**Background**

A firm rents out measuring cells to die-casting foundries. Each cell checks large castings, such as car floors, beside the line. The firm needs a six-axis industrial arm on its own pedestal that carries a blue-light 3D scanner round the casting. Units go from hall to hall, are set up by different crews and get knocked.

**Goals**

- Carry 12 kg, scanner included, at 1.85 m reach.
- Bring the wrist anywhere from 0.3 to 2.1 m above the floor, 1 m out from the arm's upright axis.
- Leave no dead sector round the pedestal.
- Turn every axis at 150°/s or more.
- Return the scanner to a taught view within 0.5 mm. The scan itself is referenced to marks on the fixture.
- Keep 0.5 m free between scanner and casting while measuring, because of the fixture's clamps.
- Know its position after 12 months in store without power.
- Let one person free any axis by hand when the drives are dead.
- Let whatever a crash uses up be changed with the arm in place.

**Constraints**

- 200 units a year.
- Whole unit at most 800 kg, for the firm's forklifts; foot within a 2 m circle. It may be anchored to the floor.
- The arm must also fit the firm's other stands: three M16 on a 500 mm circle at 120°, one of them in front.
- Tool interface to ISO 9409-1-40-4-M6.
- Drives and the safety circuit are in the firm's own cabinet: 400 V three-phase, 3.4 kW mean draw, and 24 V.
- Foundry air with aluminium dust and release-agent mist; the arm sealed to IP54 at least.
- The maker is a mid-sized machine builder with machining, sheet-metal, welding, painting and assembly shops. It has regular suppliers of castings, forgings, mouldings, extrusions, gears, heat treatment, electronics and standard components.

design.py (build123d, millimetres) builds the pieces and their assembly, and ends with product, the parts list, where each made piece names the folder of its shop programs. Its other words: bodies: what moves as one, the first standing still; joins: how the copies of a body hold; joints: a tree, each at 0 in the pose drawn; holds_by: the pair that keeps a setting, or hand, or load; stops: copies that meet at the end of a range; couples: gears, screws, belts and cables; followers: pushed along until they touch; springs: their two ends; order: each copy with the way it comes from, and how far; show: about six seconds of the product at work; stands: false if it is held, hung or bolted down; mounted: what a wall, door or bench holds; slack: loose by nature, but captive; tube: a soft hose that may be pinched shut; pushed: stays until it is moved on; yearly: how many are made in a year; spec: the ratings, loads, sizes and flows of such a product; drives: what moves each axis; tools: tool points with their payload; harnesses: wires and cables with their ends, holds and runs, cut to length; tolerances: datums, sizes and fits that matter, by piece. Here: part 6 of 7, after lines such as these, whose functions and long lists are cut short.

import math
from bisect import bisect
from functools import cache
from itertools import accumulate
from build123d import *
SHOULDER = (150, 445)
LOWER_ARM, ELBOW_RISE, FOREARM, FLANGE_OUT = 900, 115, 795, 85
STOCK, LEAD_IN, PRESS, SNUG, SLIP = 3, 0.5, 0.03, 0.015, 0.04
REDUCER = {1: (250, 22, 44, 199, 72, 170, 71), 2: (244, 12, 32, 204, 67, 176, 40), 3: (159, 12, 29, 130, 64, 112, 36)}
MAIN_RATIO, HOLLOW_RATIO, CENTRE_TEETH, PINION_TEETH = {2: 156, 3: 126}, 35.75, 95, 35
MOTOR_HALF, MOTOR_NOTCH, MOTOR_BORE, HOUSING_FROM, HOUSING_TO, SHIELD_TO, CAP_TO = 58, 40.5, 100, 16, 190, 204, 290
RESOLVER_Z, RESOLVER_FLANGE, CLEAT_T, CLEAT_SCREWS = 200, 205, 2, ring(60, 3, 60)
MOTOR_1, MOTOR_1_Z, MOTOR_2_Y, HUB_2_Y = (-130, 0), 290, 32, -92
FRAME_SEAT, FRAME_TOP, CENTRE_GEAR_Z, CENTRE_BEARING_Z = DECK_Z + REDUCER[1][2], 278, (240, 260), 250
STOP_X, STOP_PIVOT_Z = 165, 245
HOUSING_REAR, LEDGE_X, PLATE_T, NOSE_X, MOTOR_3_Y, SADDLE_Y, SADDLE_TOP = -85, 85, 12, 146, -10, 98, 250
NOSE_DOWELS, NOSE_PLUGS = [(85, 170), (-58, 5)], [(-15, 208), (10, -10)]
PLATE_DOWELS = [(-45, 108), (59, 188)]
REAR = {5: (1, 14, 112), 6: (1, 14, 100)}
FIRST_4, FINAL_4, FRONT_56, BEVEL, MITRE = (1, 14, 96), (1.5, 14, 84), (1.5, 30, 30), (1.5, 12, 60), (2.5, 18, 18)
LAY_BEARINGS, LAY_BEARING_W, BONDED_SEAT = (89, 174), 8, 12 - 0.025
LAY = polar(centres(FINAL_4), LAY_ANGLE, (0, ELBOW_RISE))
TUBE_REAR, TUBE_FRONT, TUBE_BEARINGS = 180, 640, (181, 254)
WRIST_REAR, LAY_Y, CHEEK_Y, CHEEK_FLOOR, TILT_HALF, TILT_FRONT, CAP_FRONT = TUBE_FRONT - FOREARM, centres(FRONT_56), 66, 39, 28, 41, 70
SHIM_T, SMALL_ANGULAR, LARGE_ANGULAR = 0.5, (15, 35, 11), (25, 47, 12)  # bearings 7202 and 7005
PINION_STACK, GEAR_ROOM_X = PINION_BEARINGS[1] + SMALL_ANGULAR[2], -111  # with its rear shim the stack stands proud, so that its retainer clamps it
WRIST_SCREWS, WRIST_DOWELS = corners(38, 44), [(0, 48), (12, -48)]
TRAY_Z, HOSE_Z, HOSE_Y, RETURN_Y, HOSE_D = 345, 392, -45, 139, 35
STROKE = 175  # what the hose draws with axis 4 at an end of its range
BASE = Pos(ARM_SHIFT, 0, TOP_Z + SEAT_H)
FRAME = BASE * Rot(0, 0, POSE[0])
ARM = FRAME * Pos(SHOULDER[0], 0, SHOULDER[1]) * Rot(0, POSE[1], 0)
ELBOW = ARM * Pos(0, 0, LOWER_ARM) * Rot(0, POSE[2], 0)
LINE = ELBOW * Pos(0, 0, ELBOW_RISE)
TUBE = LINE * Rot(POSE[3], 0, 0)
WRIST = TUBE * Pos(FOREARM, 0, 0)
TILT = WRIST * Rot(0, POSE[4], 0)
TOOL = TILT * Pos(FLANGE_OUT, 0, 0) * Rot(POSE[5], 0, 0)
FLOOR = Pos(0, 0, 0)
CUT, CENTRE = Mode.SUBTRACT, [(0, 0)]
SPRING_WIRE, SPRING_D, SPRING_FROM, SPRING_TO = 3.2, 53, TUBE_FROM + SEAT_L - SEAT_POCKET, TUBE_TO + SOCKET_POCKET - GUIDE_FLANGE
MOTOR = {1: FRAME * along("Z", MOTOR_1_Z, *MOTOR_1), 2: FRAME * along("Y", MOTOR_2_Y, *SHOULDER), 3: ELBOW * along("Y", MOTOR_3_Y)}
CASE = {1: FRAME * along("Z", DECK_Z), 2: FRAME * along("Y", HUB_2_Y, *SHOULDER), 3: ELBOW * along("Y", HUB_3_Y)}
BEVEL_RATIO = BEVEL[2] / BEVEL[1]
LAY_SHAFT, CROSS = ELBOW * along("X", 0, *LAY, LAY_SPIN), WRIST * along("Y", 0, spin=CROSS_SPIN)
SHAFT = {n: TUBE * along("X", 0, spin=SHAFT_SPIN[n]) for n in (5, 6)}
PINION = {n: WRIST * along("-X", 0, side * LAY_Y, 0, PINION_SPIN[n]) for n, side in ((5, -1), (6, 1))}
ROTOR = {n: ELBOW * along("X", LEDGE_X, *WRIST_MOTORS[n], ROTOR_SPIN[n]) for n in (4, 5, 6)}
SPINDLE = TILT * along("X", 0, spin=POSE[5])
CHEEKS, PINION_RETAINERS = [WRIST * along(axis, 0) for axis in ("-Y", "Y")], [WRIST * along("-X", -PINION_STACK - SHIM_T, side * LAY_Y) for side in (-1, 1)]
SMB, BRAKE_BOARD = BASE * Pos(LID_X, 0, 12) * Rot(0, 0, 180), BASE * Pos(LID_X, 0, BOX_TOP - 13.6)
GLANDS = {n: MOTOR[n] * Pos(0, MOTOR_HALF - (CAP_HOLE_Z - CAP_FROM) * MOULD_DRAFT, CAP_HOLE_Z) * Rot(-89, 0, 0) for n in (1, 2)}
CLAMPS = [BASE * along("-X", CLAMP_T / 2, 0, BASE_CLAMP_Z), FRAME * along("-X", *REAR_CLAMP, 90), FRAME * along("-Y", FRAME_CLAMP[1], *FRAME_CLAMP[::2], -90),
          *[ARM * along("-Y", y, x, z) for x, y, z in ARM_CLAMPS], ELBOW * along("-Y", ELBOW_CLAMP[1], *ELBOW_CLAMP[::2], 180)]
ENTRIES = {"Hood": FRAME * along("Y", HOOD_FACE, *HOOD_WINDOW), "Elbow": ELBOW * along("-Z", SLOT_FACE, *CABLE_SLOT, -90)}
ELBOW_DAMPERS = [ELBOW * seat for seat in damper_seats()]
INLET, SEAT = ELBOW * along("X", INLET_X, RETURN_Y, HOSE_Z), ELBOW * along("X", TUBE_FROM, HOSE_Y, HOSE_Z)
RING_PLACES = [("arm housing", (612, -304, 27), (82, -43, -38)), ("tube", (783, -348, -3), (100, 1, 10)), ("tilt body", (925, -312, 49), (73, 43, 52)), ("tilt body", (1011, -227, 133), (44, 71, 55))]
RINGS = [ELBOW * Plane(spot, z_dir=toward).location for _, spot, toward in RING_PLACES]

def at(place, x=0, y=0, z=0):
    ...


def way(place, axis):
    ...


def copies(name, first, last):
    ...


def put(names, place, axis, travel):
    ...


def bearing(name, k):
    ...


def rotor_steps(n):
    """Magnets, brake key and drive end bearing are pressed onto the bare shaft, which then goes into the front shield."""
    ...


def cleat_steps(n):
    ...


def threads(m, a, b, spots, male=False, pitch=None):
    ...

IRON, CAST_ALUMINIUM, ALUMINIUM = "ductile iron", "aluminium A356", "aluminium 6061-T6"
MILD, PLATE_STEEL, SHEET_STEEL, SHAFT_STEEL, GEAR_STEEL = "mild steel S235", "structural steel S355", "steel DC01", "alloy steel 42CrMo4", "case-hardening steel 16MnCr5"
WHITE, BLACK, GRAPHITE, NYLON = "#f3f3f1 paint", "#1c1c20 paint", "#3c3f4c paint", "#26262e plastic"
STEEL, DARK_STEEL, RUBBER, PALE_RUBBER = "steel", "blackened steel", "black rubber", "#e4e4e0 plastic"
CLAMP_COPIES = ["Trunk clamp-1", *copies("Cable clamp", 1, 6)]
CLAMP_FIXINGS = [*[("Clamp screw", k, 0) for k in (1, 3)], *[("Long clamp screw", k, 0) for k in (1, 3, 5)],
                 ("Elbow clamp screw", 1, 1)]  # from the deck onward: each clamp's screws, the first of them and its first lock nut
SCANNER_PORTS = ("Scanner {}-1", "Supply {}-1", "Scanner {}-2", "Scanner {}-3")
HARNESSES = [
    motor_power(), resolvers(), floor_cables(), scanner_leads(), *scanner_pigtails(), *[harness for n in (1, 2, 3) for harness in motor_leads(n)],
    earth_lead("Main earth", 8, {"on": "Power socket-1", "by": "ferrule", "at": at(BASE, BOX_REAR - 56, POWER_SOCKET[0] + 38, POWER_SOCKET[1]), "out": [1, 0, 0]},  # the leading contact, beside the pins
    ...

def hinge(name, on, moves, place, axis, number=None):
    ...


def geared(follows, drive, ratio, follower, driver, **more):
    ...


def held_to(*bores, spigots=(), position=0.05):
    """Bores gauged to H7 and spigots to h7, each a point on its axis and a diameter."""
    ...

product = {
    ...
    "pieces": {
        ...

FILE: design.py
        "End washer": {"bought": "shaft end washer 5.3 x 22 x 2", "finish": STEEL, "grams": 6},
        "Shaft end screw": {"bought": "ISO4762 M5x12"},
        "End screw": {"bought": "ISO4762 M4x10"},
        "Arm spacer": {"bought": "steel spacer sleeve 4.3 x 8 x 20", "finish": WHITE, "grams": 6},
        "Tilt cap screw": {"bought": "ISO4762 M4x50", "finish": DARK_STEEL},
        "Side cover": {"folder": "side_cover", "material": CAST_ALUMINIUM, "finish": WHITE},
        "Side cover screw": {"bought": "ISO4762 M4x10", "finish": WHITE},
        "Wrist seal": {"folder": "wrist_seal", "material": "rubber NBR", "finish": RUBBER},
        "Wrist screw": {"bought": "ISO4762 M8x30", "finish": WHITE},
        "Lid gasket": {"folder": "lid_gasket", "material": "foam", "finish": RUBBER},
        "Base lid": {"folder": "base_lid", "material": SHEET_STEEL, "finish": WHITE},
        "Button cap": {"bought": "silicone push-button cap for an 11 hole", "finish": "#d8d8d4 plastic", "grams": 1, "material": "silicone"},
        "Lid board screw": {"bought": "ISO7380 M3x8"},
        "Brake board": {"folder": "brake_board", "material": "FR4", "finish": "green plastic"},
        "Base earth screw": {"bought": "ISO4762 M5x12"},
        "Box earth screw": {"bought": "ISO4762 M5x8"},
        "Button guard": {"folder": "button_guard", "material": ALUMINIUM, "finish": WHITE},
        "Box gasket": {"folder": "box_gasket", "material": "rubber NBR", "finish": RUBBER},
        "Connector box": {"folder": "connector_box", "material": CAST_ALUMINIUM, "finish": BLACK},
        "Earth bar": {"bought": "brass earth terminal bar, 10 ways", "finish": "brass", "grams": 45},
        "Earth bar screw": {"bought": "ISO4762 M4x16"},
        "Power socket": {"bought": "heavy-duty panel socket, 32 pins and leading earth contact, 500 V 16 A", "finish": "aluminium", "grams": 260},
        "Signal socket": {"bought": "M23 flange socket, 12 pins", "finish": "aluminium", "grams": 60},
        "Box screw": {"bought": "ISO4762 M6x50", "finish": DARK_STEEL},
        "Motor cap": {"folder": "motor_cap", "material": "PC-ABS V0", "finish": WHITE},
        "Cap gasket": {"folder": "cap_gasket", "material": "rubber NBR", "finish": RUBBER},
        "Cable gland": {"bought": "cable gland M25 x 1.5, IP68, with slit insert 9 / 4", "finish": NYLON, "grams": 20, "material": "PA6", "threads": threads(25, 0, -9, CENTRE, True, 1.5)},
        "Gland nut": {"bought": "lock nut M25 x 1.5 for a cable gland", "finish": NYLON, "grams": 1.2, "material": "PA6", "threads": threads(25, 0, 4, CENTRE, pitch=1.5)},
        "Motor cap screw": {"bought": "ISO4762 M4x90"},
        "Motor 3 cover": {"folder": "motor_3_cover", "material": "PC-ABS V0", "finish": WHITE},
        "Motor 3 gasket": {"folder": "motor_3_gasket", "material": "foam", "finish": PALE_RUBBER},
        "Rear gasket": {"folder": "rear_gasket", "material": "rubber NBR", "finish": PALE_RUBBER},
        "Rear cover": {"folder": "rear_cover", "material": CAST_ALUMINIUM, "finish": WHITE},
        "Rear cover screw": {"bought": "ISO4762 M5x20"},
        "Power plug": {"bought": "heavy-duty hood with locking lever, 32 pins and leading earth contact", "finish": "aluminium", "grams": 240},
        "Signal plug": {"bought": "M23 cable plug, 12 pins", "finish": "chrome", "grams": 110},
        "Saddle": {"folder": "saddle", "material": SHEET_STEEL, "finish": GRAPHITE},
        "Retractor post": {"folder": "retractor_post", "material": SHEET_STEEL, "finish": BLACK},
        "Lock nut M6": {"bought": "ISO7040 M6"},
        "Retractor tray": {"folder": "retractor_tray", "material": "aluminium 5052-H32", "finish": BLACK},
        "Bracket screw": {"bought": "ISO7380 M6x12"},
        "Lower shell": {"folder": "lower_shell", "material": "PA6-GF30", "finish": NYLON},
        "Inlet grip": {"bought": "split ribbed ring with a groove, for 35 corrugated conduit, polyamide", "finish": NYLON, "grams": 11},
        "Hose grip": {"bought": "ribbed rubber sleeve 54 x 50 for 35 corrugated conduit", "finish": RUBBER, "grams": 78, "material": "rubber NBR"},
        "Spring guide": {"folder": "spring_guide", "material": "acetal (POM)", "finish": NYLON},
        "Outlet socket": {"folder": "outlet_socket", "material": "acetal (POM)", "finish": NYLON},
        "Spring seat": {"folder": "spring_seat", "material": "acetal (POM)", "finish": NYLON},
        "Retractor spring": {"folder": "retractor_spring", "material": "spring steel", "finish": DARK_STEEL},
        "Upper shell": {"folder": "upper_shell", "material": "PA6-GF30", "finish": NYLON},
        "Shell clip": {"bought": "edge clip for a 6 flange, polyamide", "finish": "#a8323a plastic", "grams": 2},
        "Shell washer": {"bought": "ISO7089 M5"},
        "Retractor screw": {"bought": "ISO4762 M5x16"},
        "Rail plug": {"bought": "push-in plug for a 6 hole, polyethylene", "finish": "#a8323a plastic", "grams": 0.6},
        "Seam screw": {"bought": "ISO4762 M4x12", "finish": DARK_STEEL},
        "Lock nut M4": {"bought": "ISO10511 M4"},
        "Adapter hub": {"folder": "adapter_hub", "material": ALUMINIUM, "finish": GRAPHITE},
        "Flange screw": {"bought": "ISO4762 M6x20"},
        "Scanner shell": {"folder": "scanner_shell", "material": CAST_ALUMINIUM, "finish": BLACK},
        "Scanner socket": {"bought": "M12 press-in panel socket for Ethernet, X-coded, female, 8 pins", "finish": "chrome", "grams": 20},
        "Supply socket": {"bought": "M12 press-in panel socket for 24 V, A-coded, male, 4 pins", "finish": "chrome", "grams": 20},
        "Optics plate": {"folder": "optics_plate", "material": ALUMINIUM, "finish": "aluminium"},
        "Optics screw": {"bought": "ISO4762 M4x16"},
        "Camera": {"bought": "machine vision camera 12 V 3 W with Ethernet, trigger input, 25 mm lens and blue filter", "finish": GRAPHITE, "grams": 260},
        "Projector": {"bought": "blue LED fringe projector 24 V 40 W with trigger input, serial port and fan", "finish": "#2a4f9a paint", "grams": 750},
        "Scanner controller": {"bought": "trigger and Ethernet controller module 24 V 6 W, with fused outputs of 24 V 2 A and twice 12 V 0.5 A", "finish": "aluminium", "grams": 220},
        "Lens hood": {"folder": "lens_hood", "material": "ABS", "finish": NYLON},
        "Lens window": {"bought": "coated glass window 52 x 2", "finish": "clear", "grams": 11, "material": "glass"},
        "Projector barrel": {"folder": "projector_barrel", "material": ALUMINIUM, "finish": BLACK},
        "Grille": {"folder": "grille", "material": "aluminium 5052-H32", "finish": GRAPHITE},
        "Filter mat": {"bought": "self-adhesive polyester filter mat 52 x 68 x 5", "finish": PALE_RUBBER, "grams": 2, "material": "foam"},
        "Grille screw": {"bought": "ISO7380 M3x6"},
        "Scanner lid": {"folder": "scanner_lid", "material": CAST_ALUMINIUM, "finish": BLACK},
        "Scanner lid screw": {"bought": "ISO4762 M4x16", "finish": DARK_STEEL},
        "Hose arm": {"folder": "hose_arm", "material": PLATE_STEEL, "finish": GRAPHITE},
        "Hose clamp": {"folder": "hose_clamp", "material": ALUMINIUM, "finish": "aluminium"},
        "Hose clamp screw": {"bought": "ISO7380 M6x20"},
        "Clamp insert": {"bought": "split ribbed insert 58 x 55 with rims, for 35 corrugated conduit, polyamide", "finish": NYLON, "grams": 60},
        "Hose clamp cap": {"folder": "hose_clamp_cap", "material": ALUMINIUM, "finish": "aluminium"},
        "Clamp cap screw": {"bought": "ISO4762 M5x20"},
        "Wear ring": {"bought": "split ball-shaped wear ring 60 x 46 for 35 corrugated conduit, polyurethane", "finish": "#3a3a44 plastic", "grams": 55},
        "Adapter stem": {"folder": "adapter_stem", "material": ALUMINIUM, "finish": GRAPHITE},
        "Adapter screw": {"bought": "ISO4762 M6x20"},
        "Stem screw": {"bought": "ISO4762 M6x20"},
        "Scanner plug": {"bought": "M12 push-pull cable plug, X-coded, male, 8 pins", "finish": "chrome", "grams": 35},
        "Supply plug": {"bought": "M12 push-pull cable plug, A-coded, female, 4 pins", "finish": "chrome", "grams": 35},
    },

    "bodies": {
        "base": ["Foot plate-1", "Foot plate-2", "Column-1", *copies("Gusset", 1, 4), "Top plate-1", *copies("Spare pad", 1, 4), "Front seat-1", *copies("Foot seat", 1, 2),
            *copies("Guide bushing", 1, 2), "Reducer 1 output-1", "Cable tube seal-1", "Base-1", "Drain plug-1", *copies("Output 1 screw", 1, 9), "Bottom cover-1", "Cable post-1",
            *copies("Post screw", 1, 2), "Trunk clamp-1", *copies("Trunk clamp screw", 1, 2), "Centre bearing outer ring-2", "Centre wave washer-1", "Rating plate-1",
            "Bottom gasket-1", "Drain valve-1", "Lid gasket-1", "Box gasket-1", "Earth bar-1", *copies("Earth bar screw", 1, 2),
            *copies("Board spacer", 1, 4), *copies("Board screw", 1, 4), "Resolver board-1", *copies("Board screw", 5, 8), "Backup battery-1",
            *copies("Battery screw", 1, 2), *copies("Cover screw", 1, 20), *copies("Base washer", 1, 3), *copies("Base screw", 1, 3), "Base lid-1",
            *copies("Button cap", 1, 7), *copies("Board spacer", 5, 10), *copies("Lid board screw", 1, 6), "Brake board-1", *copies("Board screw", 9, 14),
            "Button guard-1", "Base earth screw-1", "Box earth screw-1", "Connector box-1", "Power socket-1", "Signal socket-1", *copies("End screw", 1, 8),
            *copies("Box screw", 1, 4), "Power plug-1", "Signal plug-1"],
        "frame": ["Frame-1", "Cable tube-1", "Centre bearing inner ring-1", "Reducer 1 case-1", *copies("Case 1 screw", 1, 14), "Stop pivot-1", "Front shield-1", "Motor seal-1", "Wave washer-1",
            "Drive end bearing outer ring-1", "Motor housing-1", "Stator-1", *copies("Shield screw", 1, 4), "Brake magnet-1", "Rear bearing outer ring-1",
            "Rear shield-1", *copies("Shield screw", 5, 11), "Resolver stator-1", "Motor earth screw-1", "Motor sockets-1", *copies("Motor screw", 1, 4),
            "Reducer 2 case-1", *copies("Case 2 screw", 1, 12), "Hood gasket-1", "Hood cable entry-1", *copies("Entry screw", 1, 2), *copies("Resolver cleat", 1, 6), *copies("Cleat screw", 1, 6),
            *copies("Cable clamp", 1, 2), *copies("Clamp screw", 1, 4), "Cable hood-1", *copies("Hood screw", 1, 4), *copies("Oil plug", 1, 2), "Oil plug-3", "Front shield-2",
            "Motor seal-2", "Wave washer-2", "Drive end bearing outer ring-2", "Motor housing-2", "Stator-2", *copies("Shield screw", 12, 15), "Large brake magnet-1",
            "Rear bearing outer ring-2", "Rear shield-2", *copies("Shield screw", 16, 22), "Resolver stator-2", "Motor earth screw-2", "Motor sockets-2",
            *copies("Motor screw", 5, 8), *copies("Block screw", 1, 4), "Oil plug-9", *copies("Motor cap", 1, 2), *copies("Cap gasket", 1, 2),
            *copies("Cable gland", 1, 2), *copies("Gland nut", 1, 2), *copies("Motor cap screw", 1, 8)],
        "centre gear": ["Reducer 1 centre gear-1", "Centre bearing outer ring-1", "Centre bearing inner ring-2"],
        "stop pin": ["Stop pin-1"],
        "rotor 1": ["Drive end bearing inner ring-1", "Motor shaft-1", "Magnet rotor-1", "Brake disc-1", "Brake key-1", "Rear bearing inner ring-1", "Resolver rotor-1", "Motor key-1",
            "Motor pinion-1"],
        "lower arm": ["Reducer 2 output-1", "Lower arm-1", *copies("Output 2 screw", 1, 14), "Damper-1", "Damper screw-1", "Damper-2", "Damper screw-2", "Oil plug-4",
            "Oil plug-5", *copies("Cable clamp", 3, 5), *copies("Long clamp screw", 1, 6), "Arm earth screw-1", "Reducer 3 output-1", *copies("Output 3 screw", 1, 9)],
        "rotor 2": ["Drive end bearing inner ring-2", "Motor shaft-2", "Magnet rotor-2", "Large brake disc-1", "Brake key-2", "Rear bearing inner ring-2", "Resolver rotor-2", "Motor key-2",
            "Reducer 2 input gear-1"],
        "arm housing": ["Arm housing-1", "Elbow cable entry-1", *copies("Entry screw", 3, 4), "Rear gasket-1", "Motor 3 gasket-1", *copies("Resolver cleat", 7, 9), *copies("Cleat screw", 7, 9),
            *copies("Shell clip", 1, 5), "Blanking screw-1", "Lay wave washer-1", *copies("Motor O-ring", 1, 3), "Motor plate-1", "Lay bearing outer ring-1", "Wrist motor-1", "Wrist motor-2", "Wrist motor-3",
            *copies("Wrist motor screw", 1, 12), *copies("Motor plate screw", 1, 6), "Dowel-1", "Diamond pin-1", "Dowel-4", "Diamond pin-3", "Nose-1", "Tube bearing outer ring-1",
            "Tube bearing outer ring-2", "Lay bearing outer ring-2", "Tube seal-1", *copies("Nose screw", 1, 6), *copies("Oil plug", 6, 7), "Reducer 3 case-1",
            *copies("Elbow damper", 1, 2), *copies("Damper screw", 3, 4),
            *copies("Case 3 screw", 1, 16), "Elbow bracket-1", *copies("Tray screw", 1, 2), "Cable clamp-6", *copies("Elbow clamp screw", 1, 2),
            *copies("Lock nut M5", 1, 2), "Front shield-3", "Motor seal-3", "Wave washer-3", "Drive end bearing outer ring-3", "Motor housing-3", "Stator-3",
            *copies("Shield screw", 23, 26), "Brake magnet-2", "Rear bearing outer ring-3", "Rear shield-3", *copies("Shield screw", 27, 33), "Resolver stator-3",
            "Motor earth screw-3", "Motor sockets-3", *copies("Block screw", 5, 6), *copies("Oil plug", 10, 11), *copies("Motor screw", 9, 12), "Motor 3 cover-1", *copies("End screw", 9, 12), "Rear cover-1",
            *copies("Rear cover screw", 1, 4), "Saddle-1", *copies("Retractor post", 1, 2), *copies("Tray screw", 3, 6), *copies("Lock nut M6", 1, 4),
            "Retractor tray-1", *copies("Tray screw", 7, 10), *copies("Lock nut M6", 5, 8), *copies("Bracket screw", 1, 3), *copies("Bracket screw", 4, 6),
            "Lower shell-1", "Inlet grip-1", "Outlet socket-1", "Spring guide-1", "Retractor spring-1", *copies("Rail plug", 1, 4), *copies("Seam screw", 1, 5), *copies("Lock nut M4", 1, 5),
            "Upper shell-1", *copies("Shell washer", 1, 4), *copies("Retractor screw", 1, 4), *copies("Lock nut M5", 3, 6)],
        "lay shaft": ["Lay bearing inner ring-1", "Lay bearing inner ring-2", "Lay shaft-1", "Key-5", "Lay wheel-1"],
        "rotor 4": ["Motor 4 rotor-1"],
        "rotor 5": ["Motor 5 rotor-1"],
        "rotor 6": ["Motor 6 rotor-1"],
        "tube": ["Tube bearing inner ring-1", "Tube bearing inner ring-2", "Tube-1", "Shaft bearing outer ring-1", "Preload shim-1", "Tube wheel-1",
            "Outer shaft seal-1", *copies("Wheel screw", 1, 6), "Shaft bearing outer ring-2", "Wrist housing-1", *copies("Pinion bearing outer ring", 1, 4),
            *copies("Lay spacer", 1, 2), *copies("Pinion retainer", 1, 2), *copies("Retainer screw", 1, 4), *copies("Pinion shim", 1, 4), "Fork damper-1",
            *copies("Keeper screw", 1, 10), *copies("Tilt bearing outer ring", 1, 2),
            *copies("Tilt shim", 1, 2), *copies("Tilt retainer", 1, 2), "Side cover-1", *copies("Side cover screw", 1, 5),
            "Side cover-2", *copies("Side cover screw", 6, 10), "Wrist seal-1", "Dowel-2", "Diamond pin-2", *copies("Wrist screw", 1, 4)],
        "outer shaft": ["Shaft bearing inner ring-1", "Outer shaft-1", "Shaft bearing inner ring-2", "Key-1", "Key-2", "Wheel 5-1", "Drive gear 5-1", "Shaft bush-1",
            "Shaft bush-2", "Inner shaft seal-1"],
        "inner shaft": ["Inner shaft-1", "Key-3", "Key-4", "Wheel 6-1", "Drive gear 6-1"],
        "rotor 3": ["Drive end bearing inner ring-3", "Motor shaft-3", "Magnet rotor-3", "Brake disc-2", "Brake key-3", "Rear bearing inner ring-3", "Resolver rotor-3", "Motor key-3",
            "Reducer 3 input gear-1"],
        "pinion 5": ["Bevel pinion-1", *copies("Pinion bearing inner ring", 1, 2), "Bearing nut-1", "Key-6", "Wrist gear-1"],
        "pinion 6": ["Bevel pinion-2", *copies("Pinion bearing inner ring", 3, 4), "Bearing nut-2", "Key-7", "Wrist gear-2"],
        "tilt body": ["Tilt body-1", "Oil plug-8", "Drive trunnion-1", "Bevel wheel 5-1", *copies("Trunnion screw", 1, 6), *copies("Trunnion dowel", 1, 2), "Hollow trunnion-1",
            *copies("Cross bearing outer ring", 1, 2), *copies("Tilt bearing inner ring", 1, 2), "Tilt cap-1", "Flange seal-1", *copies("Flange bearing outer ring", 1, 2),
            *copies("Arm spacer", 1, 4), *copies("Tilt cap screw", 1, 4), "Hose arm-1", "Hose clamp-1", *copies("Hose clamp screw", 1, 2), "Clamp insert-1", "Hose clamp cap-1",
            *copies("Clamp cap screw", 1, 2)],
        "cross shaft": [*copies("Cross bearing inner ring", 1, 2), "Cross shaft-1", *copies("Wrist key", 1, 2), *copies("Mesh shim", 1, 2), "Mitre gear-1", "Bevel wheel 6-1",
            "End washer-1", "Shaft end screw-1"],
        "tool": ["Tool flange-1", *copies("Flange bearing inner ring", 1, 2), "Flange spacer-1", "Mitre shim-1", "Wrist key-3", "Mitre gear-2", "End washer-2",
            "Shaft end screw-2", "Dowel-3", "Adapter hub-1", *copies("Flange screw", 1, 4), "Scanner shell-1", *copies("Scanner socket", 1, 3), "Supply socket-1", "Optics plate-1",
            *copies("Optics screw", 1, 4), *copies("Camera", 1, 2), "Projector-1", "Scanner controller-1", *copies("End screw", 13, 22), "Lens hood-1",
            "Lens window-1", *copies("End screw", 23, 24), "Lens hood-2", "Lens window-2", *copies("End screw", 25, 26), "Projector barrel-1", "Lens window-3", "Scanner lid-1",
            *copies("Scanner lid screw", 1, 8), *copies("Grille", 1, 2), *copies("Filter mat", 1, 2), *copies("Grille screw", 1, 4),
            "Adapter stem-1", *copies("Adapter screw", 1, 4), *copies("Stem screw", 1, 4), *copies("Scanner plug", 1, 3), "Supply plug-1"],
        "spring seat": ["Spring seat-1", "Hose grip-1"],
        **{f"wear ring {k}": [f"Wear ring-{k}"] for k in range(1, 5)},
    },
    "joins": [
        ["Foot plate-2", "Foot plate-1", "weld"], ["Column-1", "Foot plate-1", "weld"], ["Column-1", "Foot plate-2", "weld"],
        *[[c, "Column-1", "weld"] for c in copies("Gusset", 1, 4)], *[[f"Gusset-{k + 1}", f"Foot plate-{k // 2 + 1}", "weld"] for k in range(4)],
        ["Top plate-1", "Column-1", "weld"], *[[c, "Top plate-1", "weld"] for c in copies("Spare pad", 1, 4)],
        *[[c, "Top plate-1", "weld"] for c in ("Front seat-1", *copies("Foot seat", 1, 2))], ["Cable tube-1", "Frame-1", "press"],
        ["Cable tube seal-1", "Reducer 1 output-1", "press"], ["Stop pivot-1", "Frame-1", "press"], ["Motor seal-1", "Front shield-1", "press"],
        ["Drive end bearing inner ring-1", "Motor shaft-1", "press"], ["Drive end bearing outer ring-1", "Front shield-1", "press"],
        ["Magnet rotor-1", "Motor shaft-1", "press"], ["Stator-1", "Motor housing-1", "glue"], ["Brake disc-1", "Motor shaft-1", "press"],
        ["Rear bearing inner ring-1", "Motor shaft-1", "press"], ["Rear bearing outer ring-1", "Rear shield-1", "press"],
        ["Resolver rotor-1", "Motor shaft-1", "press"],
        ["Motor key-1", "Motor shaft-1", "press"], ["Motor pinion-1", "Motor shaft-1", "press"], ["Motor seal-2", "Front shield-2", "press"],
        ["Drive end bearing inner ring-2", "Motor shaft-2", "press"], ["Drive end bearing outer ring-2", "Front shield-2", "press"],
        ["Magnet rotor-2", "Motor shaft-2", "press"], ["Stator-2", "Motor housing-2", "glue"], ["Large brake disc-1", "Motor shaft-2", "press"],
        ["Rear bearing inner ring-2", "Motor shaft-2", "press"], ["Rear bearing outer ring-2", "Rear shield-2", "press"],
        ["Resolver rotor-2", "Motor shaft-2", "press"],
        ["Motor key-2", "Motor shaft-2", "press"], ["Reducer 2 input gear-1", "Motor shaft-2", "press"],
        ["Lay bearing inner ring-1", "Lay shaft-1", "press"], ["Dowel-1", "Arm housing-1", "press"], ["Diamond pin-1", "Arm housing-1", "press"],
        ["Tube bearing inner ring-1", "Tube-1", "press"], ["Tube bearing outer ring-1", "Nose-1", "press"], ["Tube bearing inner ring-2", "Tube-1", "press"],
        ["Tube bearing outer ring-2", "Nose-1", "press"], ["Lay bearing inner ring-2", "Lay shaft-1", "glue"], ["Tube seal-1", "Nose-1", "press"],
        ["Shaft bearing inner ring-1", "Outer shaft-1", "press"], ["Shaft bearing outer ring-1", "Tube-1", "press"],
        ["Shaft bearing inner ring-2", "Outer shaft-1", "press"], ["Shaft bearing outer ring-2", "Tube-1", "press"], ["Key-1", "Outer shaft-1", "press"],
        ["Key-2", "Outer shaft-1", "press"], ["Wheel 5-1", "Outer shaft-1", "press"], ["Drive gear 5-1", "Outer shaft-1", "press"],
        ["Shaft bush-1", "Outer shaft-1", "press"], ["Shaft bush-2", "Outer shaft-1", "press"], ["Key-3", "Inner shaft-1", "press"],
        ["Key-4", "Inner shaft-1", "press"], ["Wheel 6-1", "Inner shaft-1", "press"], ["Drive gear 6-1", "Inner shaft-1", "press"],
        ["Key-5", "Lay shaft-1", "press"], ["Lay wheel-1", "Lay shaft-1", "press"], ["Motor seal-3", "Front shield-3", "press"],
        ["Drive end bearing inner ring-3", "Motor shaft-3", "press"], ["Drive end bearing outer ring-3", "Front shield-3", "press"],
        ["Magnet rotor-3", "Motor shaft-3", "press"], ["Stator-3", "Motor housing-3", "glue"], ["Brake disc-2", "Motor shaft-3", "press"],
        ["Rear bearing inner ring-3", "Motor shaft-3", "press"], ["Rear bearing outer ring-3", "Rear shield-3", "press"],
        ["Resolver rotor-3", "Motor shaft-3", "press"],
        ["Motor key-3", "Motor shaft-3", "press"], ["Reducer 3 input gear-1", "Motor shaft-3", "press"],
        ["Centre bearing inner ring-1", "Cable tube-1", "press"], ["Centre bearing outer ring-1", "Reducer 1 centre gear-1", "press"],
        ["Centre bearing inner ring-2", "Reducer 1 centre gear-1", "press"], ["Drain valve-1", "Bottom cover-1", "snap"], ["Rating plate-1", "Base-1", "glue"],
        ["Hood gasket-1", "Cable hood-1", "glue"], ["Motor 3 gasket-1", "Arm housing-1", "glue"], ["Fork damper-1", "Wrist housing-1", "glue"],
        *[[c, "Upper shell-1", "clamp"] for c in copies("Shell clip", 1, 5)], *[[c, "Upper shell-1", "press"] for c in copies("Rail plug", 1, 4)],
        ["Hose grip-1", "Spring seat-1", "press"], *[[f"Brake key-{n}", f"Motor shaft-{n}", "press"] for n in MOTOR],
        ["Outer shaft seal-1", "Tube wheel-1", "press"], ["Inner shaft seal-1", "Outer shaft-1", "press"],
        ["Dowel-4", "Arm housing-1", "press"], ["Diamond pin-3", "Arm housing-1", "press"],
        *[[f"Pinion bearing inner ring-{k}", f"Bevel pinion-{(k + 1) // 2}", "press"] for k in (1, 2, 3, 4)],
        *[[c, "Wrist housing-1", "press"] for c in copies("Pinion bearing outer ring", 1, 4) + copies("Tilt bearing outer ring", 1, 2)],
        ["Key-6", "Bevel pinion-1", "press"], ["Key-7", "Bevel pinion-2", "press"], ["Wrist gear-1", "Bevel pinion-1", "press"], ["Wrist gear-2", "Bevel pinion-2", "press"],
        ["Tilt bearing inner ring-1", "Drive trunnion-1", "press"], ["Tilt bearing inner ring-2", "Hollow trunnion-1", "press"],
        *[[c, "Tilt body-1", "press"] for c in ("Hollow trunnion-1", *copies("Trunnion dowel", 1, 2))],
        *[[c, "Cross shaft-1", "press"] for c in (*copies("Cross bearing inner ring", 1, 2), *copies("Wrist key", 1, 2), "Mitre gear-1", "Bevel wheel 6-1")],
        *[[c, "Hollow trunnion-1", "press"] for c in copies("Cross bearing outer ring", 1, 2)],
        *[[c, "Tilt cap-1", "press"] for c in ("Flange seal-1", *copies("Flange bearing outer ring", 1, 2))],
        *[[c, "Tool flange-1", "press"] for c in (*copies("Flange bearing inner ring", 1, 2), "Wrist key-3", "Mitre gear-2")],
        ["Dowel-2", "Tube-1", "press"], ["Diamond pin-2", "Tube-1", "press"], *[[c, "Base lid-1", "snap"] for c in copies("Button cap", 1, 7)],
        ["Power plug-1", "Power socket-1", "press"],
        ["Signal plug-1", "Signal socket-1", "press"], ["Dowel-3", "Tool flange-1", "press"],
        *[[port.format("socket"), "Scanner shell-1", "press"] for port in SCANNER_PORTS], ["Lens window-1", "Lens hood-1", "glue"],
        ["Lens window-2", "Lens hood-2", "glue"], ["Lens window-3", "Projector barrel-1", "glue"],
        ["Projector barrel-1", "Scanner shell-1", "glue"], *[[f"Filter mat-{k}", f"Grille-{k}", "glue"] for k in (1, 2)],
        *[[port.format("plug"), port.format("socket"), "press"] for port in SCANNER_PORTS],
    ],
    "joints": [
        hinge("axis 1", "base", "frame", CASE[1], "Z", 1),
        hinge("axis 2", "frame", "lower arm", CASE[2], "Z", 2),
        hinge("axis 3", "lower arm", "arm housing", CASE[3], "Z", 3),
        hinge("axis 4", "arm housing", "tube", LINE * Pos(TUBE_BEARINGS[1], 0, 0), "X", 4),
        hinge("axis 5", "tube", "tilt body", WRIST, "Y", 5),
        hinge("axis 6", "tilt body", "tool", TOOL, "X", 6),
        hinge("centre gear", "frame", "centre gear", CASE[1], "Z"),
        *[hinge(f"rotor {n}", on, f"rotor {n}", MOTOR[n], "Z") for n, on in ((1, "frame"), (2, "frame"), (3, "arm housing"))],
        *[hinge(f"rotor {n}", "arm housing", f"rotor {n}", ROTOR[n], "Z") for n in (4, 5, 6)],
        hinge("lay shaft", "arm housing", "lay shaft", LAY_SHAFT * Pos(0, 0, NOSE_X), "Z"),
        hinge("outer shaft", "tube", "outer shaft", TUBE * Pos(TUBE_REAR, 0, 0), "X"),
        hinge("inner shaft", "tube", "inner shaft", TUBE * Pos(TUBE_REAR, 0, 0), "X"),
        *[hinge(f"pinion {n}", "tube", f"pinion {n}", PINION[n] * Pos(0, 0, 87), "-Z") for n in (5, 6)],
        hinge("cross shaft", "tilt body", "cross shaft", CROSS * Pos(0, 0, 33), "Z"),
        {**hinge("stop pin", "frame", "stop pin", FRAME * Pos(STOP_X, 0, STOP_PIVOT_Z), "X"), "range": [-18, 18], "holds_by": "load"},
        {"name": "hose stroke", "type": "slide", "on": "arm housing", "moves": "spring seat", "at": at(SEAT), "axis": way(ELBOW, "X"), "range": [0, STROKE]},  # the hose pulls it
        *[{**hinge(f"wear ring {k}", link, f"wear ring {k}", place, "Z"), "slack": True} for k, ((link, *_), place) in enumerate(zip(RING_PLACES, RINGS), 1)],
    ],
    "stops": [{"joint": "hose stroke", "at": 0, "between": ["Spring seat-1", "Lower shell-1"]}, {"joint": "hose stroke", "at": STROKE, "between": ["Spring seat-1", "Lower shell-1"]}],
    "followers": [{"joint": "stop pin", "between": ["Stop pin-1", "Base-1"], "pushed": True}],
    "springs": [{"copy": "Retractor spring-1", "from": ["spring seat", at(ELBOW, SPRING_FROM, HOSE_Y, HOSE_Z)], "to": ["arm housing", at(ELBOW, SPRING_TO, HOSE_Y, HOSE_Z)]}],
    # The wrist is a differential: rotors 5 and 6 also turn with axis 4, and the train of axis 6 with axis 5. A couple has one driver
    "couples": [
        geared("centre gear", "axis 1", HOLLOW_RATIO, "Reducer 1 centre gear-1", "Reducer 1 output-1", unit=True),
        geared("rotor 1", "centre gear", -CENTRE_TEETH / PINION_TEETH, "Motor pinion-1", "Reducer 1 centre gear-1"),
        geared("rotor 2", "axis 2", MAIN_RATIO[2], "Reducer 2 input gear-1", "Reducer 2 output-1", unit=True),
        geared("rotor 3", "axis 3", -MAIN_RATIO[3], "Reducer 3 input gear-1", "Reducer 3 output-1", unit=True),
        geared("lay shaft", "axis 4", -FINAL_4[2] / FINAL_4[1], "Lay shaft-1", "Tube wheel-1"),
        geared("rotor 4", "lay shaft", -FIRST_4[2] / FIRST_4[1], "Motor 4 rotor-1", "Lay wheel-1"),
        geared("pinion 5", "axis 5", -BEVEL_RATIO, "Bevel pinion-1", "Bevel wheel 5-1"),
        geared("outer shaft", "pinion 5", -FRONT_56[2] / FRONT_56[1], "Drive gear 5-1", "Wrist gear-1"),
        geared("rotor 5", "outer shaft", -REAR[5][2] / REAR[5][1], "Motor 5 rotor-1", "Wheel 5-1"),
        geared("cross shaft", "axis 6", -MITRE[2] / MITRE[1], "Mitre gear-1", "Mitre gear-2"),
        geared("pinion 6", "cross shaft", BEVEL_RATIO, "Bevel pinion-2", "Bevel wheel 6-1"),
        geared("inner shaft", "pinion 6", -FRONT_56[2] / FRONT_56[1], "Drive gear 6-1", "Wrist gear-2"),
        geared("rotor 6", "inner shaft", -REAR[6][2] / REAR[6][1], "Motor 6 rotor-1", "Wheel 6-1"),
    ],
    # Motor torque x ratio x efficiency, or the reducer's rating if less. Ratios: 97, 156, 126, 41, 40 and 36.
    "drives": [
        {"joint": "axis 1", "by": ["Stator-1", "Magnet rotor-1"], "rated": 750, "peak": 2000, "speed": 175, "brake": True},
        {"joint": "axis 2", "by": ["Stator-2", "Magnet rotor-2"], "rated": 1470, "peak": 3700, "speed": 175, "brake": True},
        {"joint": "axis 3", "by": ["Stator-3", "Magnet rotor-3"], "rated": 412, "peak": 1030, "speed": 175, "brake": True},
        {"joint": "axis 4", "by": ["Wrist motor-1", "Motor 4 rotor-1"], "rated": 50, "peak": 120, "speed": 360, "brake": True},
        {"joint": "axis 5", "by": ["Wrist motor-2", "Motor 5 rotor-1"], "rated": 42, "peak": 100, "speed": 360, "brake": True, "with": "axis 4"},
        {"joint": "axis 6", "by": ["Wrist motor-3", "Motor 6 rotor-1"], "rated": 17, "peak": 45, "speed": 500, "brake": True, "with": "axis 5"},
    ],
    "tools": [{"on": "Tool flange-1", "at": at(TOOL), "payload_kg": 12}],  # the arm's rating; scanner and adapter take 8 kg of it
    "tolerances": {
        "Frame": held_to(([0, 0, FRAME_SEAT + 14], REDUCER[1][3]), ([SHOULDER[0], -40, SHOULDER[1]], REDUCER[2][3]), ([*MOTOR_1, MOTOR_1_Z - 3], MOTOR_BORE),
                         ([SHOULDER[0], MOTOR_2_Y - 3, SHOULDER[1]], MOTOR_BORE), ([0, 0, FRAME_TOP - 5], 66), position=0.06),
        "Front shield": held_to(([0, 0, 12], 52), spigots=[([0, 0, z], MOTOR_BORE - SLIP) for z in (-2, HOUSING_FROM + 2)]),
        "Rear shield": held_to(([0, 0, HOUSING_TO], 42), ([0, 0, RESOLVER_Z + 2], 52), spigots=[([0, 0, HOUSING_TO - 2], MOTOR_BORE - SLIP)]),
        "Motor housing": held_to(([0, 0, HOUSING_FROM + 50], MOTOR_BORE)),
        "Arm housing": held_to(([0, -55, 0], REDUCER[3][3]), *[([NOSE_X - 4, *s], 6) for s in NOSE_DOWELS], *[([LEDGE_X - 3, *s], 6) for s in PLATE_DOWELS]),
        "Motor plate": held_to(([*LAY, 8], 28), *[([*s, 4], 6) for s in PLATE_DOWELS]),
        "Nose": held_to(*[([x + 8, 0, ELBOW_RISE], 110) for x in TUBE_BEARINGS], ([LAY_BEARINGS[1] + 4, *LAY], 28), *[([NOSE_X + 4, *s], 6) for s in NOSE_DOWELS], position=0.04),
        "Tube": held_to(*[([x, 0, 0], 47) for x in (TUBE_REAR + 8, TUBE_FRONT - 8)], *[([TUBE_FRONT - 4, *s], 6) for s in WRIST_DOWELS]),
        "Wrist housing": held_to(*[([GEAR_ROOM_X + 8, side * LAY_Y, 0], SMALL_ANGULAR[1]) for side in (1, -1)], *[([WRIST_REAR + 4, *s], 6) for s in WRIST_DOWELS]),
        "together": [["Drive trunnion", "Tilt body"]],  # reamed with the bevel wheel screwed on
    },
    "harnesses": HARNESSES,
    # Screws without a lock nut are set in thread locker, those of the reducers and wrist in class 12.9. Faces and threads that close
    # a gear room take flange sealant, and so do the scanner's lid and lens hoods. Axes 1 to 4 run in oil and the wrist in grease; none of these is drawn
    "order": [
        {"put": ["Foot plate-1"]},
        put(["Foot plate-2"], FLOOR, "-Y", 50),
        put(["Column-1"], FLOOR, "Z", 50),
        put(copies("Gusset", 1, 4), FLOOR, "Z", 450),
        {"group": "pedestal top", "steps": [
            {"put": ["Top plate-1"]},
            put(copies("Spare pad", 1, 4), FLOOR, "Z", 30),
            put(["Front seat-1", *copies("Foot seat", 1, 2)], FLOOR, "Z", 30),
        ]},
        put(["@pedestal top"], FLOOR, "Z", 50),
        put(copies("Guide bushing", 1, 2), FLOOR, "Z", 30),
        {"group": "turntable", "steps": [
            {"put": ["Frame-1"]},
            {"group": "centre gear", "steps": [  # pressed together on the bench
                {"put": ["Reducer 1 centre gear-1"]},
                put(bearing("Centre", 2), FRAME, "-Z", 40),
                {"group": "cable tube", "steps": [
                    {"put": ["Cable tube-1"]},
                    put(bearing("Centre", 1), FRAME, "-Z", 130),
                ]},
                put(["@cable tube"], FRAME, "Z", 130),
            ]},
            put(["@centre gear"], FRAME, "-Z", 130),
            put(["Centre wave washer-1"], FRAME, "-Z", 70),
            put(["Reducer 1 case-1", "Reducer 1 output-1"], FRAME, "-Z", 120),
            put(["Cable tube seal-1"], BASE, "-Z", 30),
            put(copies("Case 1 screw", 1, 14), CASE[1], "-Z", 55),
            put(["Stop pin-1"], FRAME, "-Z", 70),
            put(["Stop pivot-1"], FRAME, "X", 100),
            put(["Base-1"], BASE, "-Z", 80),
            put(copies("Output 1 screw", 1, 9), BASE, "-Z", 50),
            put(["Drain plug-1"], BASE, "Y", 20),
            put(["Rating plate-1"], BASE, "-Y", 20),
            put(["Bottom gasket-1"], BASE, "-Z", 20),
            {"group": "bottom cover", "steps": [
                {"put": ["Bottom cover-1"]},
                put(["Cable post-1"], BASE, "Z", 30),
                put(copies("Post screw", 1, 2), BASE, "-Z", 27),
                put(["Drain valve-1"], BASE, "-Z", 15),
                put(copies("Board spacer", 1, 4), BASE, "Z", 20),
                put(copies("Board screw", 1, 4), SMB, "-Z", 21),
                put(["Resolver board-1"], BASE, "Z", 30),
                put(copies("Board screw", 5, 8), SMB, "Z", 21),
            ]},
            put(["@bottom cover"], BASE, "-Z", 120),
            put(copies("Cover screw", 1, 12), BASE, "-Z", 25),
        ]},
        put(["@turntable"], FLOOR, "Z", 80),
        put(copies("Base washer", 1, 3), BASE, "Z", 190),
        put(copies("Base screw", 1, 3), BASE, "Z", 230),
        {"group": "motor 1", "steps": [
            {"put": ["Front shield-1"]},
            put(["Motor seal-1"], MOTOR[1], "-Z", 20),
            put(["Wave washer-1"], MOTOR[1], "Z", 30),
            *rotor_steps(1),
            {"group": "stator 1", "steps": [
                {"put": ["Motor housing-1"]},
                put(["Stator-1"], MOTOR[1], "Z", 180),
            ]},
            put(["@stator 1"], MOTOR[1], "Z", 260),
            put(copies("Shield screw", 1, 4), MOTOR[1], "-Z", 35),
            put(["Brake magnet-1", "Brake disc-1"], MOTOR[1], "Z", 80),
            put(["Rear bearing inner ring-1", "Rear bearing outer ring-1"], MOTOR[1], "Z", 50),
            put(["Rear shield-1"], MOTOR[1], "Z", 50),
            put(copies("Shield screw", 5, 11), MOTOR[1], "Z", 35),
            put(["Resolver stator-1", "Resolver rotor-1"], MOTOR[1], "Z", 30),
            *cleat_steps(1),
            put(["Motor earth screw-1"], MOTOR[1], "Z", 25),
            put(["Motor sockets-1"], MOTOR[1], "Z", 30),
            put(copies("Block screw", 1, 2), MOTOR[1], "Z", 31),
            put(["Motor key-1"], MOTOR[1], "X", 20),
            put(["Motor pinion-1"], MOTOR[1], "-Z", 50),
        ]},
        put(["@motor 1"], MOTOR[1], "Z", 260),
        put(copies("Motor screw", 1, 4), MOTOR[1], "Z", 45),
        put(["Reducer 2 case-1", "Reducer 2 output-1"], FRAME, "-Y", 80),
        put(copies("Case 2 screw", 1, 12), CASE[2], "-Z", 55),
        put(["Oil plug-9"], FRAME, "Y", 30),
        {"group": "cable hood", "steps": [
            {"put": ["Cable hood-1"]},
            put(["Hood gasket-1"], FRAME, "-Z", 20),
        ]},
        {"put": ["@cable hood"], "path": [[0, 0, 8], [200 * c for c in way(FRAME, "Y")]]},
        put(copies("Hood screw", 1, 4), FRAME, "Z", 35),
        put(copies("Oil plug", 1, 2), FRAME, "Y", 30),
        put(["Oil plug-3"], FRAME, "Z", 30),
        {"group": "motor 2", "steps": [
            {"put": ["Front shield-2"]},
            put(["Motor seal-2"], MOTOR[2], "-Z", 20),
            put(["Wave washer-2"], MOTOR[2], "Z", 30),
            *rotor_steps(2),
            {"group": "stator 2", "steps": [
                {"put": ["Motor housing-2"]},
                put(["Stator-2"], MOTOR[2], "Z", 180),
            ]},
            put(["@stator 2"], MOTOR[2], "Z", 260),
            put(copies("Shield screw", 12, 15), MOTOR[2], "-Z", 35),
            put(["Large brake magnet-1", "Large brake disc-1"], MOTOR[2], "Z", 80),
            put(["Rear bearing inner ring-2", "Rear bearing outer ring-2"], MOTOR[2], "Z", 50),
            put(["Rear shield-2"], MOTOR[2], "Z", 50),
            put(copies("Shield screw", 16, 22), MOTOR[2], "Z", 35),
            put(["Resolver stator-2", "Resolver rotor-2"], MOTOR[2], "Z", 30),
            *cleat_steps(2),
            put(["Motor earth screw-2"], MOTOR[2], "Z", 25),
            put(["Motor sockets-2"], MOTOR[2], "Z", 30),
            put(copies("Block screw", 3, 4), MOTOR[2], "Z", 31),
            put(["Motor key-2"], MOTOR[2], "X", 20),
            put(["Reducer 2 input gear-1"], MOTOR[2], "-Z", 50),
        ]},
        put(["@motor 2"], MOTOR[2], "Z", 260),
        put(copies("Motor screw", 5, 8), MOTOR[2], "Z", 45),
        put(["Lower arm-1"], ARM, "-Y", 60),
        put(copies("Output 2 screw", 1, 14), ARM, "-Y", 50),
        put(["Damper-1"], ARM, "X", 30),
        put(["Damper screw-1"], ARM, "X", 35),
        put(["Damper-2"], ARM, "-X", 30),
        put(["Damper screw-2"], ARM, "-X", 35),
        put(["Oil plug-4"], ARM, "-Y", 30),
        put(["Oil plug-5"], ARM, "-Y", 30),
        put(["Arm earth screw-1"], ARM, "-Y", 25),
        {"group": "upper arm", "steps": [
            {"put": ["Arm housing-1"]},
            put(["Oil plug-10"], ELBOW, "-Z", 30),
            put(["Oil plug-11"], ELBOW, "-X", 30),
            put(["Dowel-4", "Diamond pin-3"], ELBOW, "X", 80),
            put(["Motor plate-1"], ELBOW, "X", 80),
            put(copies("Motor plate screw", 1, 6), ELBOW, "X", 27),
            put(["Dowel-1", "Diamond pin-1"], ELBOW, "X", 20),
            {"group": "tube unit", "steps": [
                {"put": ["Nose-1"]},
                put(["Tube bearing inner ring-2", "Tube bearing outer ring-2"], ELBOW, "X", 60),
                put(["Lay wave washer-1"], ELBOW, "-X", 50),
                put(["Lay bearing inner ring-2", "Lay bearing outer ring-2"], ELBOW, "-X", 50),
                put(["Tube seal-1"], ELBOW, "X", 30),
                put(["Tube-1"], ELBOW, "X", 130),
                put(bearing("Tube", 1), ELBOW, "-X", 60),
                {"group": "outer shaft", "steps": [
                    {"put": ["Outer shaft-1"]},
                    put(["Inner shaft seal-1"], ELBOW, "-X", 30),
                    put(["Shaft bush-1"], ELBOW, "-X", 30),
                    put(bearing("Shaft", 2), ELBOW, "X", 50),
                    put(["Key-2"], SHAFT[5], "X", 8),
                    put(["Drive gear 5-1"], ELBOW, "X", 30),
                ]},
                put(["@outer shaft"], ELBOW, "X", 540),
                put(bearing("Shaft", 1), ELBOW, "-X", 80),
                put(["Preload shim-1"], ELBOW, "-X", 60),
                {"group": "tube wheel", "steps": [
                    {"put": ["Tube wheel-1"]},
                    put(["Outer shaft seal-1"], ELBOW, "-X", 30),
                ]},
                put(["@tube wheel"], ELBOW, "-X", 70),
                put(copies("Wheel screw", 1, 6), TUBE, "-X", 45),
                put(["Key-1"], SHAFT[5], "X", 8),
                put(["Wheel 5-1"], ELBOW, "-X", 30),
                put(["Inner shaft-1"], ELBOW, "X", 570),
                put(["Shaft bush-2"], ELBOW, "X", 40),
                put(["Key-3"], SHAFT[6], "X", 8),
                put(["Key-4"], SHAFT[6], "X", 8),
                put(["Wheel 6-1"], ELBOW, "-X", 30),
                put(["Drive gear 6-1"], ELBOW, "X", 30),
                {"group": "lay shaft", "steps": [
                    {"put": ["Lay shaft-1"]},
                    put(["Key-5"], LAY_SHAFT, "X", 8),
                    put(["Lay wheel-1"], ELBOW, "-X", 30),
                    put(bearing("Lay", 1), ELBOW, "-X", 20),
                ]},
                put(["@lay shaft"], ELBOW, "-X", 90),
            ]},
            put(["@tube unit"], ELBOW, "X", 80),
            put(copies("Nose screw", 1, 6), ELBOW, "X", 55),
            put(["Blanking screw-1"], ELBOW, "X", 20),
            # Each wrist motor is moved into its mesh while a dial reads the play at the tube or at the front of its shaft, and is then screwed tight
            put(copies("Motor O-ring", 1, 3), ELBOW, "-X", 190),
            *[step for k in (1, 2, 3) for step in (
                put([f"Wrist motor-{k}", f"Motor {k + 3} rotor-1"], ELBOW, "-X", 240),
                put(copies("Wrist motor screw", 4 * k - 3, 4 * k), ELBOW, "-X", 190))],
            put(copies("Oil plug", 6, 7), ELBOW, "X", 30),
            put(["Reducer 3 case-1", "Reducer 3 output-1"], ELBOW, "-Y", 80),
            put(copies("Case 3 screw", 1, 16), CASE[3], "-Z", 45),
            *[put([name], place, "Z", 35) for k, place in enumerate(ELBOW_DAMPERS, 1) for name in (f"Elbow damper-{k}", f"Damper screw-{k + 2}")],
            put(["Elbow bracket-1"], ELBOW, "-Z", 20),
            put(copies("Tray screw", 1, 2), ELBOW, "-Z", 31),
        ]},
        put(["@upper arm"], ELBOW, "Y", 60),
        put(copies("Output 3 screw", 1, 9), ARM * Pos(0, 0, LOWER_ARM), "-Y", 45),
        {"group": "motor 3", "steps": [
            {"put": ["Front shield-3"]},
            put(["Motor seal-3"], MOTOR[3], "-Z", 20),
            put(["Wave washer-3"], MOTOR[3], "Z", 30),
            *rotor_steps(3),
            {"group": "stator 3", "steps": [
                {"put": ["Motor housing-3"]},
                put(["Stator-3"], MOTOR[3], "Z", 180),
            ]},
            put(["@stator 3"], MOTOR[3], "Z", 260),
            put(copies("Shield screw", 23, 26), MOTOR[3], "-Z", 35),
            put(["Brake magnet-2", "Brake disc-2"], MOTOR[3], "Z", 80),
            put(["Rear bearing inner ring-3", "Rear bearing outer ring-3"], MOTOR[3], "Z", 50),
            put(["Rear shield-3"], MOTOR[3], "Z", 50),
            put(copies("Shield screw", 27, 33), MOTOR[3], "Z", 35),
            put(["Resolver stator-3", "Resolver rotor-3"], MOTOR[3], "Z", 30),
            *cleat_steps(3),
            put(["Motor earth screw-3"], MOTOR[3], "Z", 25),
            put(["Motor sockets-3"], MOTOR[3], "Z", 30),
            put(copies("Block screw", 5, 6), MOTOR[3], "Z", 31),
            put(["Motor key-3"], MOTOR[3], "X", 20),
            put(["Reducer 3 input gear-1"], MOTOR[3], "-Z", 50),
        ]},
        put(["@motor 3"], MOTOR[3], "Z", 260),
        put(copies("Motor screw", 9, 12), MOTOR[3], "Z", 45),
        put(["Dowel-2", "Diamond pin-2"], TUBE, "X", 20),
        {"group": "wrist", "steps": [
            {"put": ["Wrist housing-1"]},
            put(["Fork damper-1"], WRIST, "Z", 20),
            *[step for k, n in enumerate((5, 6), 1) for step in (  # each pinion is a cartridge: two screws free it, to change its shims
                {"group": f"pinion {n}", "steps": [
                    {"put": [f"Bevel pinion-{k}"]},
                    put(bearing("Pinion", 2 * k - 1), PINION[n], "Z", 100),
                    put([f"Lay spacer-{k}"], PINION[n], "Z", 100),
                    put(bearing("Pinion", 2 * k), PINION[n], "Z", 60),
                    put([f"Bearing nut-{k}"], PINION[n], "Z", 50),
                    put([f"Pinion shim-{2 * k}"], PINION[n], "Z", 50),
                    put([f"Pinion retainer-{k}"], PINION[n], "Z", 50),
                    put([f"Key-{5 + k}"], PINION[n], "X", 8),
                    put([f"Wrist gear-{k}"], PINION[n], "Z", 50),
                    put([f"Pinion shim-{2 * k - 1}"], PINION[n], "-Z", 30),
                ]},
                put([f"@pinion {n}"], PINION[n], "Z", 130),
                put(copies("Retainer screw", 2 * k - 1, 2 * k), WRIST, "-X", 60))],
            put(["Tilt body-1"], WRIST, "X", 110),
            put(["Oil plug-8"], TILT, "Z", 30),
            put(["Drive trunnion-1"], WRIST, "-Y", 60),
            {"group": "hollow trunnion", "steps": [
                {"put": ["Hollow trunnion-1"]},
                {"group": "cross shaft", "steps": [
                    {"put": ["Cross shaft-1"]},
                    put(["Wrist key-1"], CROSS, "X", 8),
                    put(["Mitre gear-1"], WRIST, "-Y", 25),
                    put(["Mesh shim-1"], WRIST, "Y", 50),
                    put(bearing("Cross", 1), WRIST, "Y", 50),
                    put(bearing("Cross", 2), WRIST, "Y", 40),
                ]},
                put(["@cross shaft"], WRIST, "-Y", 60),
                put(["Mesh shim-2"], WRIST, "Y", 25),
                put(["Wrist key-2"], CROSS, "X", 8),
            ]},
            put(["@hollow trunnion"], WRIST, "Y", 70),
            *[step for k, cheek in enumerate(CHEEKS, 1) for step in (
                put(bearing("Tilt", k), cheek, "Z", 50),
                put([f"Tilt shim-{k}"], cheek, "Z", 45),
                put([f"Tilt retainer-{k}"], cheek, "Z", 45),
                put(copies("Keeper screw", 5 * k - 4, 5 * k), cheek, "Z", 40))],
            put(["Bevel wheel 5-1"], WRIST, "-Y", 40),
            put(copies("Trunnion screw", 1, 6), TILT, "-Y", 55),
            put(copies("Trunnion dowel", 1, 2), TILT, "-Y", 55),
            put(["Bevel wheel 6-1"], WRIST, "Y", 40),
            put(["End washer-1"], WRIST, "Y", 20),
            put(["Shaft end screw-1"], WRIST, "Y", 25),
            {"group": "flange unit", "steps": [
                {"put": ["Tilt cap-1"]},
                put(bearing("Flange", 2), TILT, "X", 35),
                put(["Flange seal-1"], TILT, "X", 20),
                put(["Tool flange-1"], TILT, "X", 70),
                put(["Flange spacer-1"], TILT, "-X", 40),
                put(bearing("Flange", 1), TILT, "-X", 40),
                put(["Mitre shim-1"], TILT, "-X", 25),
                put(["Wrist key-3"], SPINDLE, "X", 8),
                put(["Mitre gear-2"], TILT, "-X", 25),
                put(["End washer-2"], TILT, "-X", 20),
                put(["Shaft end screw-2"], SPINDLE, "-Z", 25),
            ]},
            put(["@flange unit"], TILT, "X", 60),
            put(copies("Arm spacer", 1, 4), TILT, "X", 40),
            put(["Hose arm-1"], TILT, "X", 30),
            put(copies("Tilt cap screw", 1, 4), TILT, "X", 60),
            put(["Side cover-1"], WRIST, "Y", 20),
            put(copies("Side cover screw", 1, 5), WRIST, "Y", 25),
            put(["Side cover-2"], WRIST, "-Y", 20),
            put(copies("Side cover screw", 6, 10), WRIST, "-Y", 25),
            put(["Wrist seal-1"], WRIST, "-X", 20),
        ]},
        put(["@wrist"], WRIST, "X", 60),
        *[{"put": copies("Wrist screw", k, k + 1), "path": [[110 * c for c in way(TUBE, "-X")], [600 * c for c in way(TUBE, side)]]} for k, side in ((1, "Y"), (3, "-Y"))],
        # Clamps and cable entries close on the finished harness; a straight driver reaches the clamp in the base through the rear opening
        {"put": ["Trunk clamp-1"], "path": [[-30, 0, 0], [-300, 0, 25]]},
        put(copies("Trunk clamp screw", 1, 2), BASE, "-X", 330),
        *[step for k, (entry, place) in enumerate(ENTRIES.items(), 1) for step in (
            put([f"{entry} cable entry-1"], place, "Z", 25),
            put(copies("Entry screw", 2 * k - 1, 2 * k), place, "Z", 40))],
        *[step for place, clamp, (screw, first, nut) in zip(CLAMPS[1:], CLAMP_COPIES[1:], CLAMP_FIXINGS) for step in (
            put([clamp], place, "Z", 25),
            put(copies(screw, first, first + 1), place, "Z", 46),
            *[put(copies("Lock nut M5", nut, nut + 1), place, "-Z", 12)] * bool(nut))],

        {"group": "base lid", "steps": [
            {"put": ["Base lid-1"]},
            put(copies("Button cap", 1, 7), BASE, "Z", 15),
            put(copies("Board spacer", 5, 10), BASE, "-Z", 20),
            put(copies("Lid board screw", 1, 6), BRAKE_BOARD, "Z", 23),
            put(["Brake board-1"], BASE, "-Z", 30),
            put(copies("Board screw", 9, 14), BRAKE_BOARD, "-Z", 21),
        ]},
        put(["Lid gasket-1"], BASE, "Z", 15),
        {"put": ["@base lid"], "path": [[0, 0, 25.5], [-200, 0, 0]]},
        put(copies("Cover screw", 13, 18), BASE, "Z", 25),
        put(["Button guard-1"], BASE, "Z", 8),
        put(copies("Cover screw", 19, 20), BASE, "Z", 12),
        put(["Base earth screw-1"], BASE, "-X", 27),
        {"group": "connector box", "steps": [
            {"put": ["Connector box-1"]},
            put(["Power socket-1"], BASE, "-X", 30),
            put(["Signal socket-1"], BASE, "-X", 30),
            put(copies("End screw", 1, 8), BASE, "-X", 25),
            put(["Earth bar-1"], BASE, "X", 75),
            put(copies("Earth bar screw", 1, 2), BASE, "X", 75),
            put(["Box earth screw-1"], BASE, "X", 75),
            put(["Backup battery-1"], BASE, "X", 75),
            put(copies("Battery screw", 1, 2), BASE, "-X", 25),
        ]},
        put(["Box gasket-1"], BASE, "-X", 20),
        put(["@connector box"], BASE, "-X", 45),
        put(copies("Box screw", 1, 4), BASE, "-X", 65),
        put(["Cap gasket-1"], MOTOR[1], "Z", 30),
        {"group": "motor cap 1", "steps": [
            {"put": ["Motor cap-1"]},
            put(["Cable gland-1"], GLANDS[1], "Z", 15),
            put(["Gland nut-1"], GLANDS[1], "-Z", 10),
        ]},
        put(["@motor cap 1"], MOTOR[1], "Z", 90),
        put(copies("Motor cap screw", 1, 4), MOTOR[1], "Z", 105),
        put(["Cap gasket-2"], MOTOR[2], "Z", 30),
        {"group": "motor cap 2", "steps": [
            {"put": ["Motor cap-2"]},
            put(["Cable gland-2"], GLANDS[2], "Z", 15),
            put(["Gland nut-2"], GLANDS[2], "-Z", 10),
        ]},
        put(["@motor cap 2"], MOTOR[2], "Z", 90),
        put(copies("Motor cap screw", 5, 8), MOTOR[2], "Z", 105),
        put(["Motor 3 gasket-1"], ELBOW, "Y", 150),
        put(["Motor 3 cover-1"], ELBOW, "Y", 150),
        put(copies("End screw", 9, 12), MOTOR[3], "Z", 25),
        put(["Rear gasket-1"], ELBOW, "-X", 50),
        put(["Rear cover-1"], ELBOW, "-X", 50),
        put(copies("Rear cover screw", 1, 4), ELBOW, "-X", 35),
        put(["Power plug-1"], BASE, "-X", 30),
        put(["Signal plug-1"], BASE, "-X", 30),
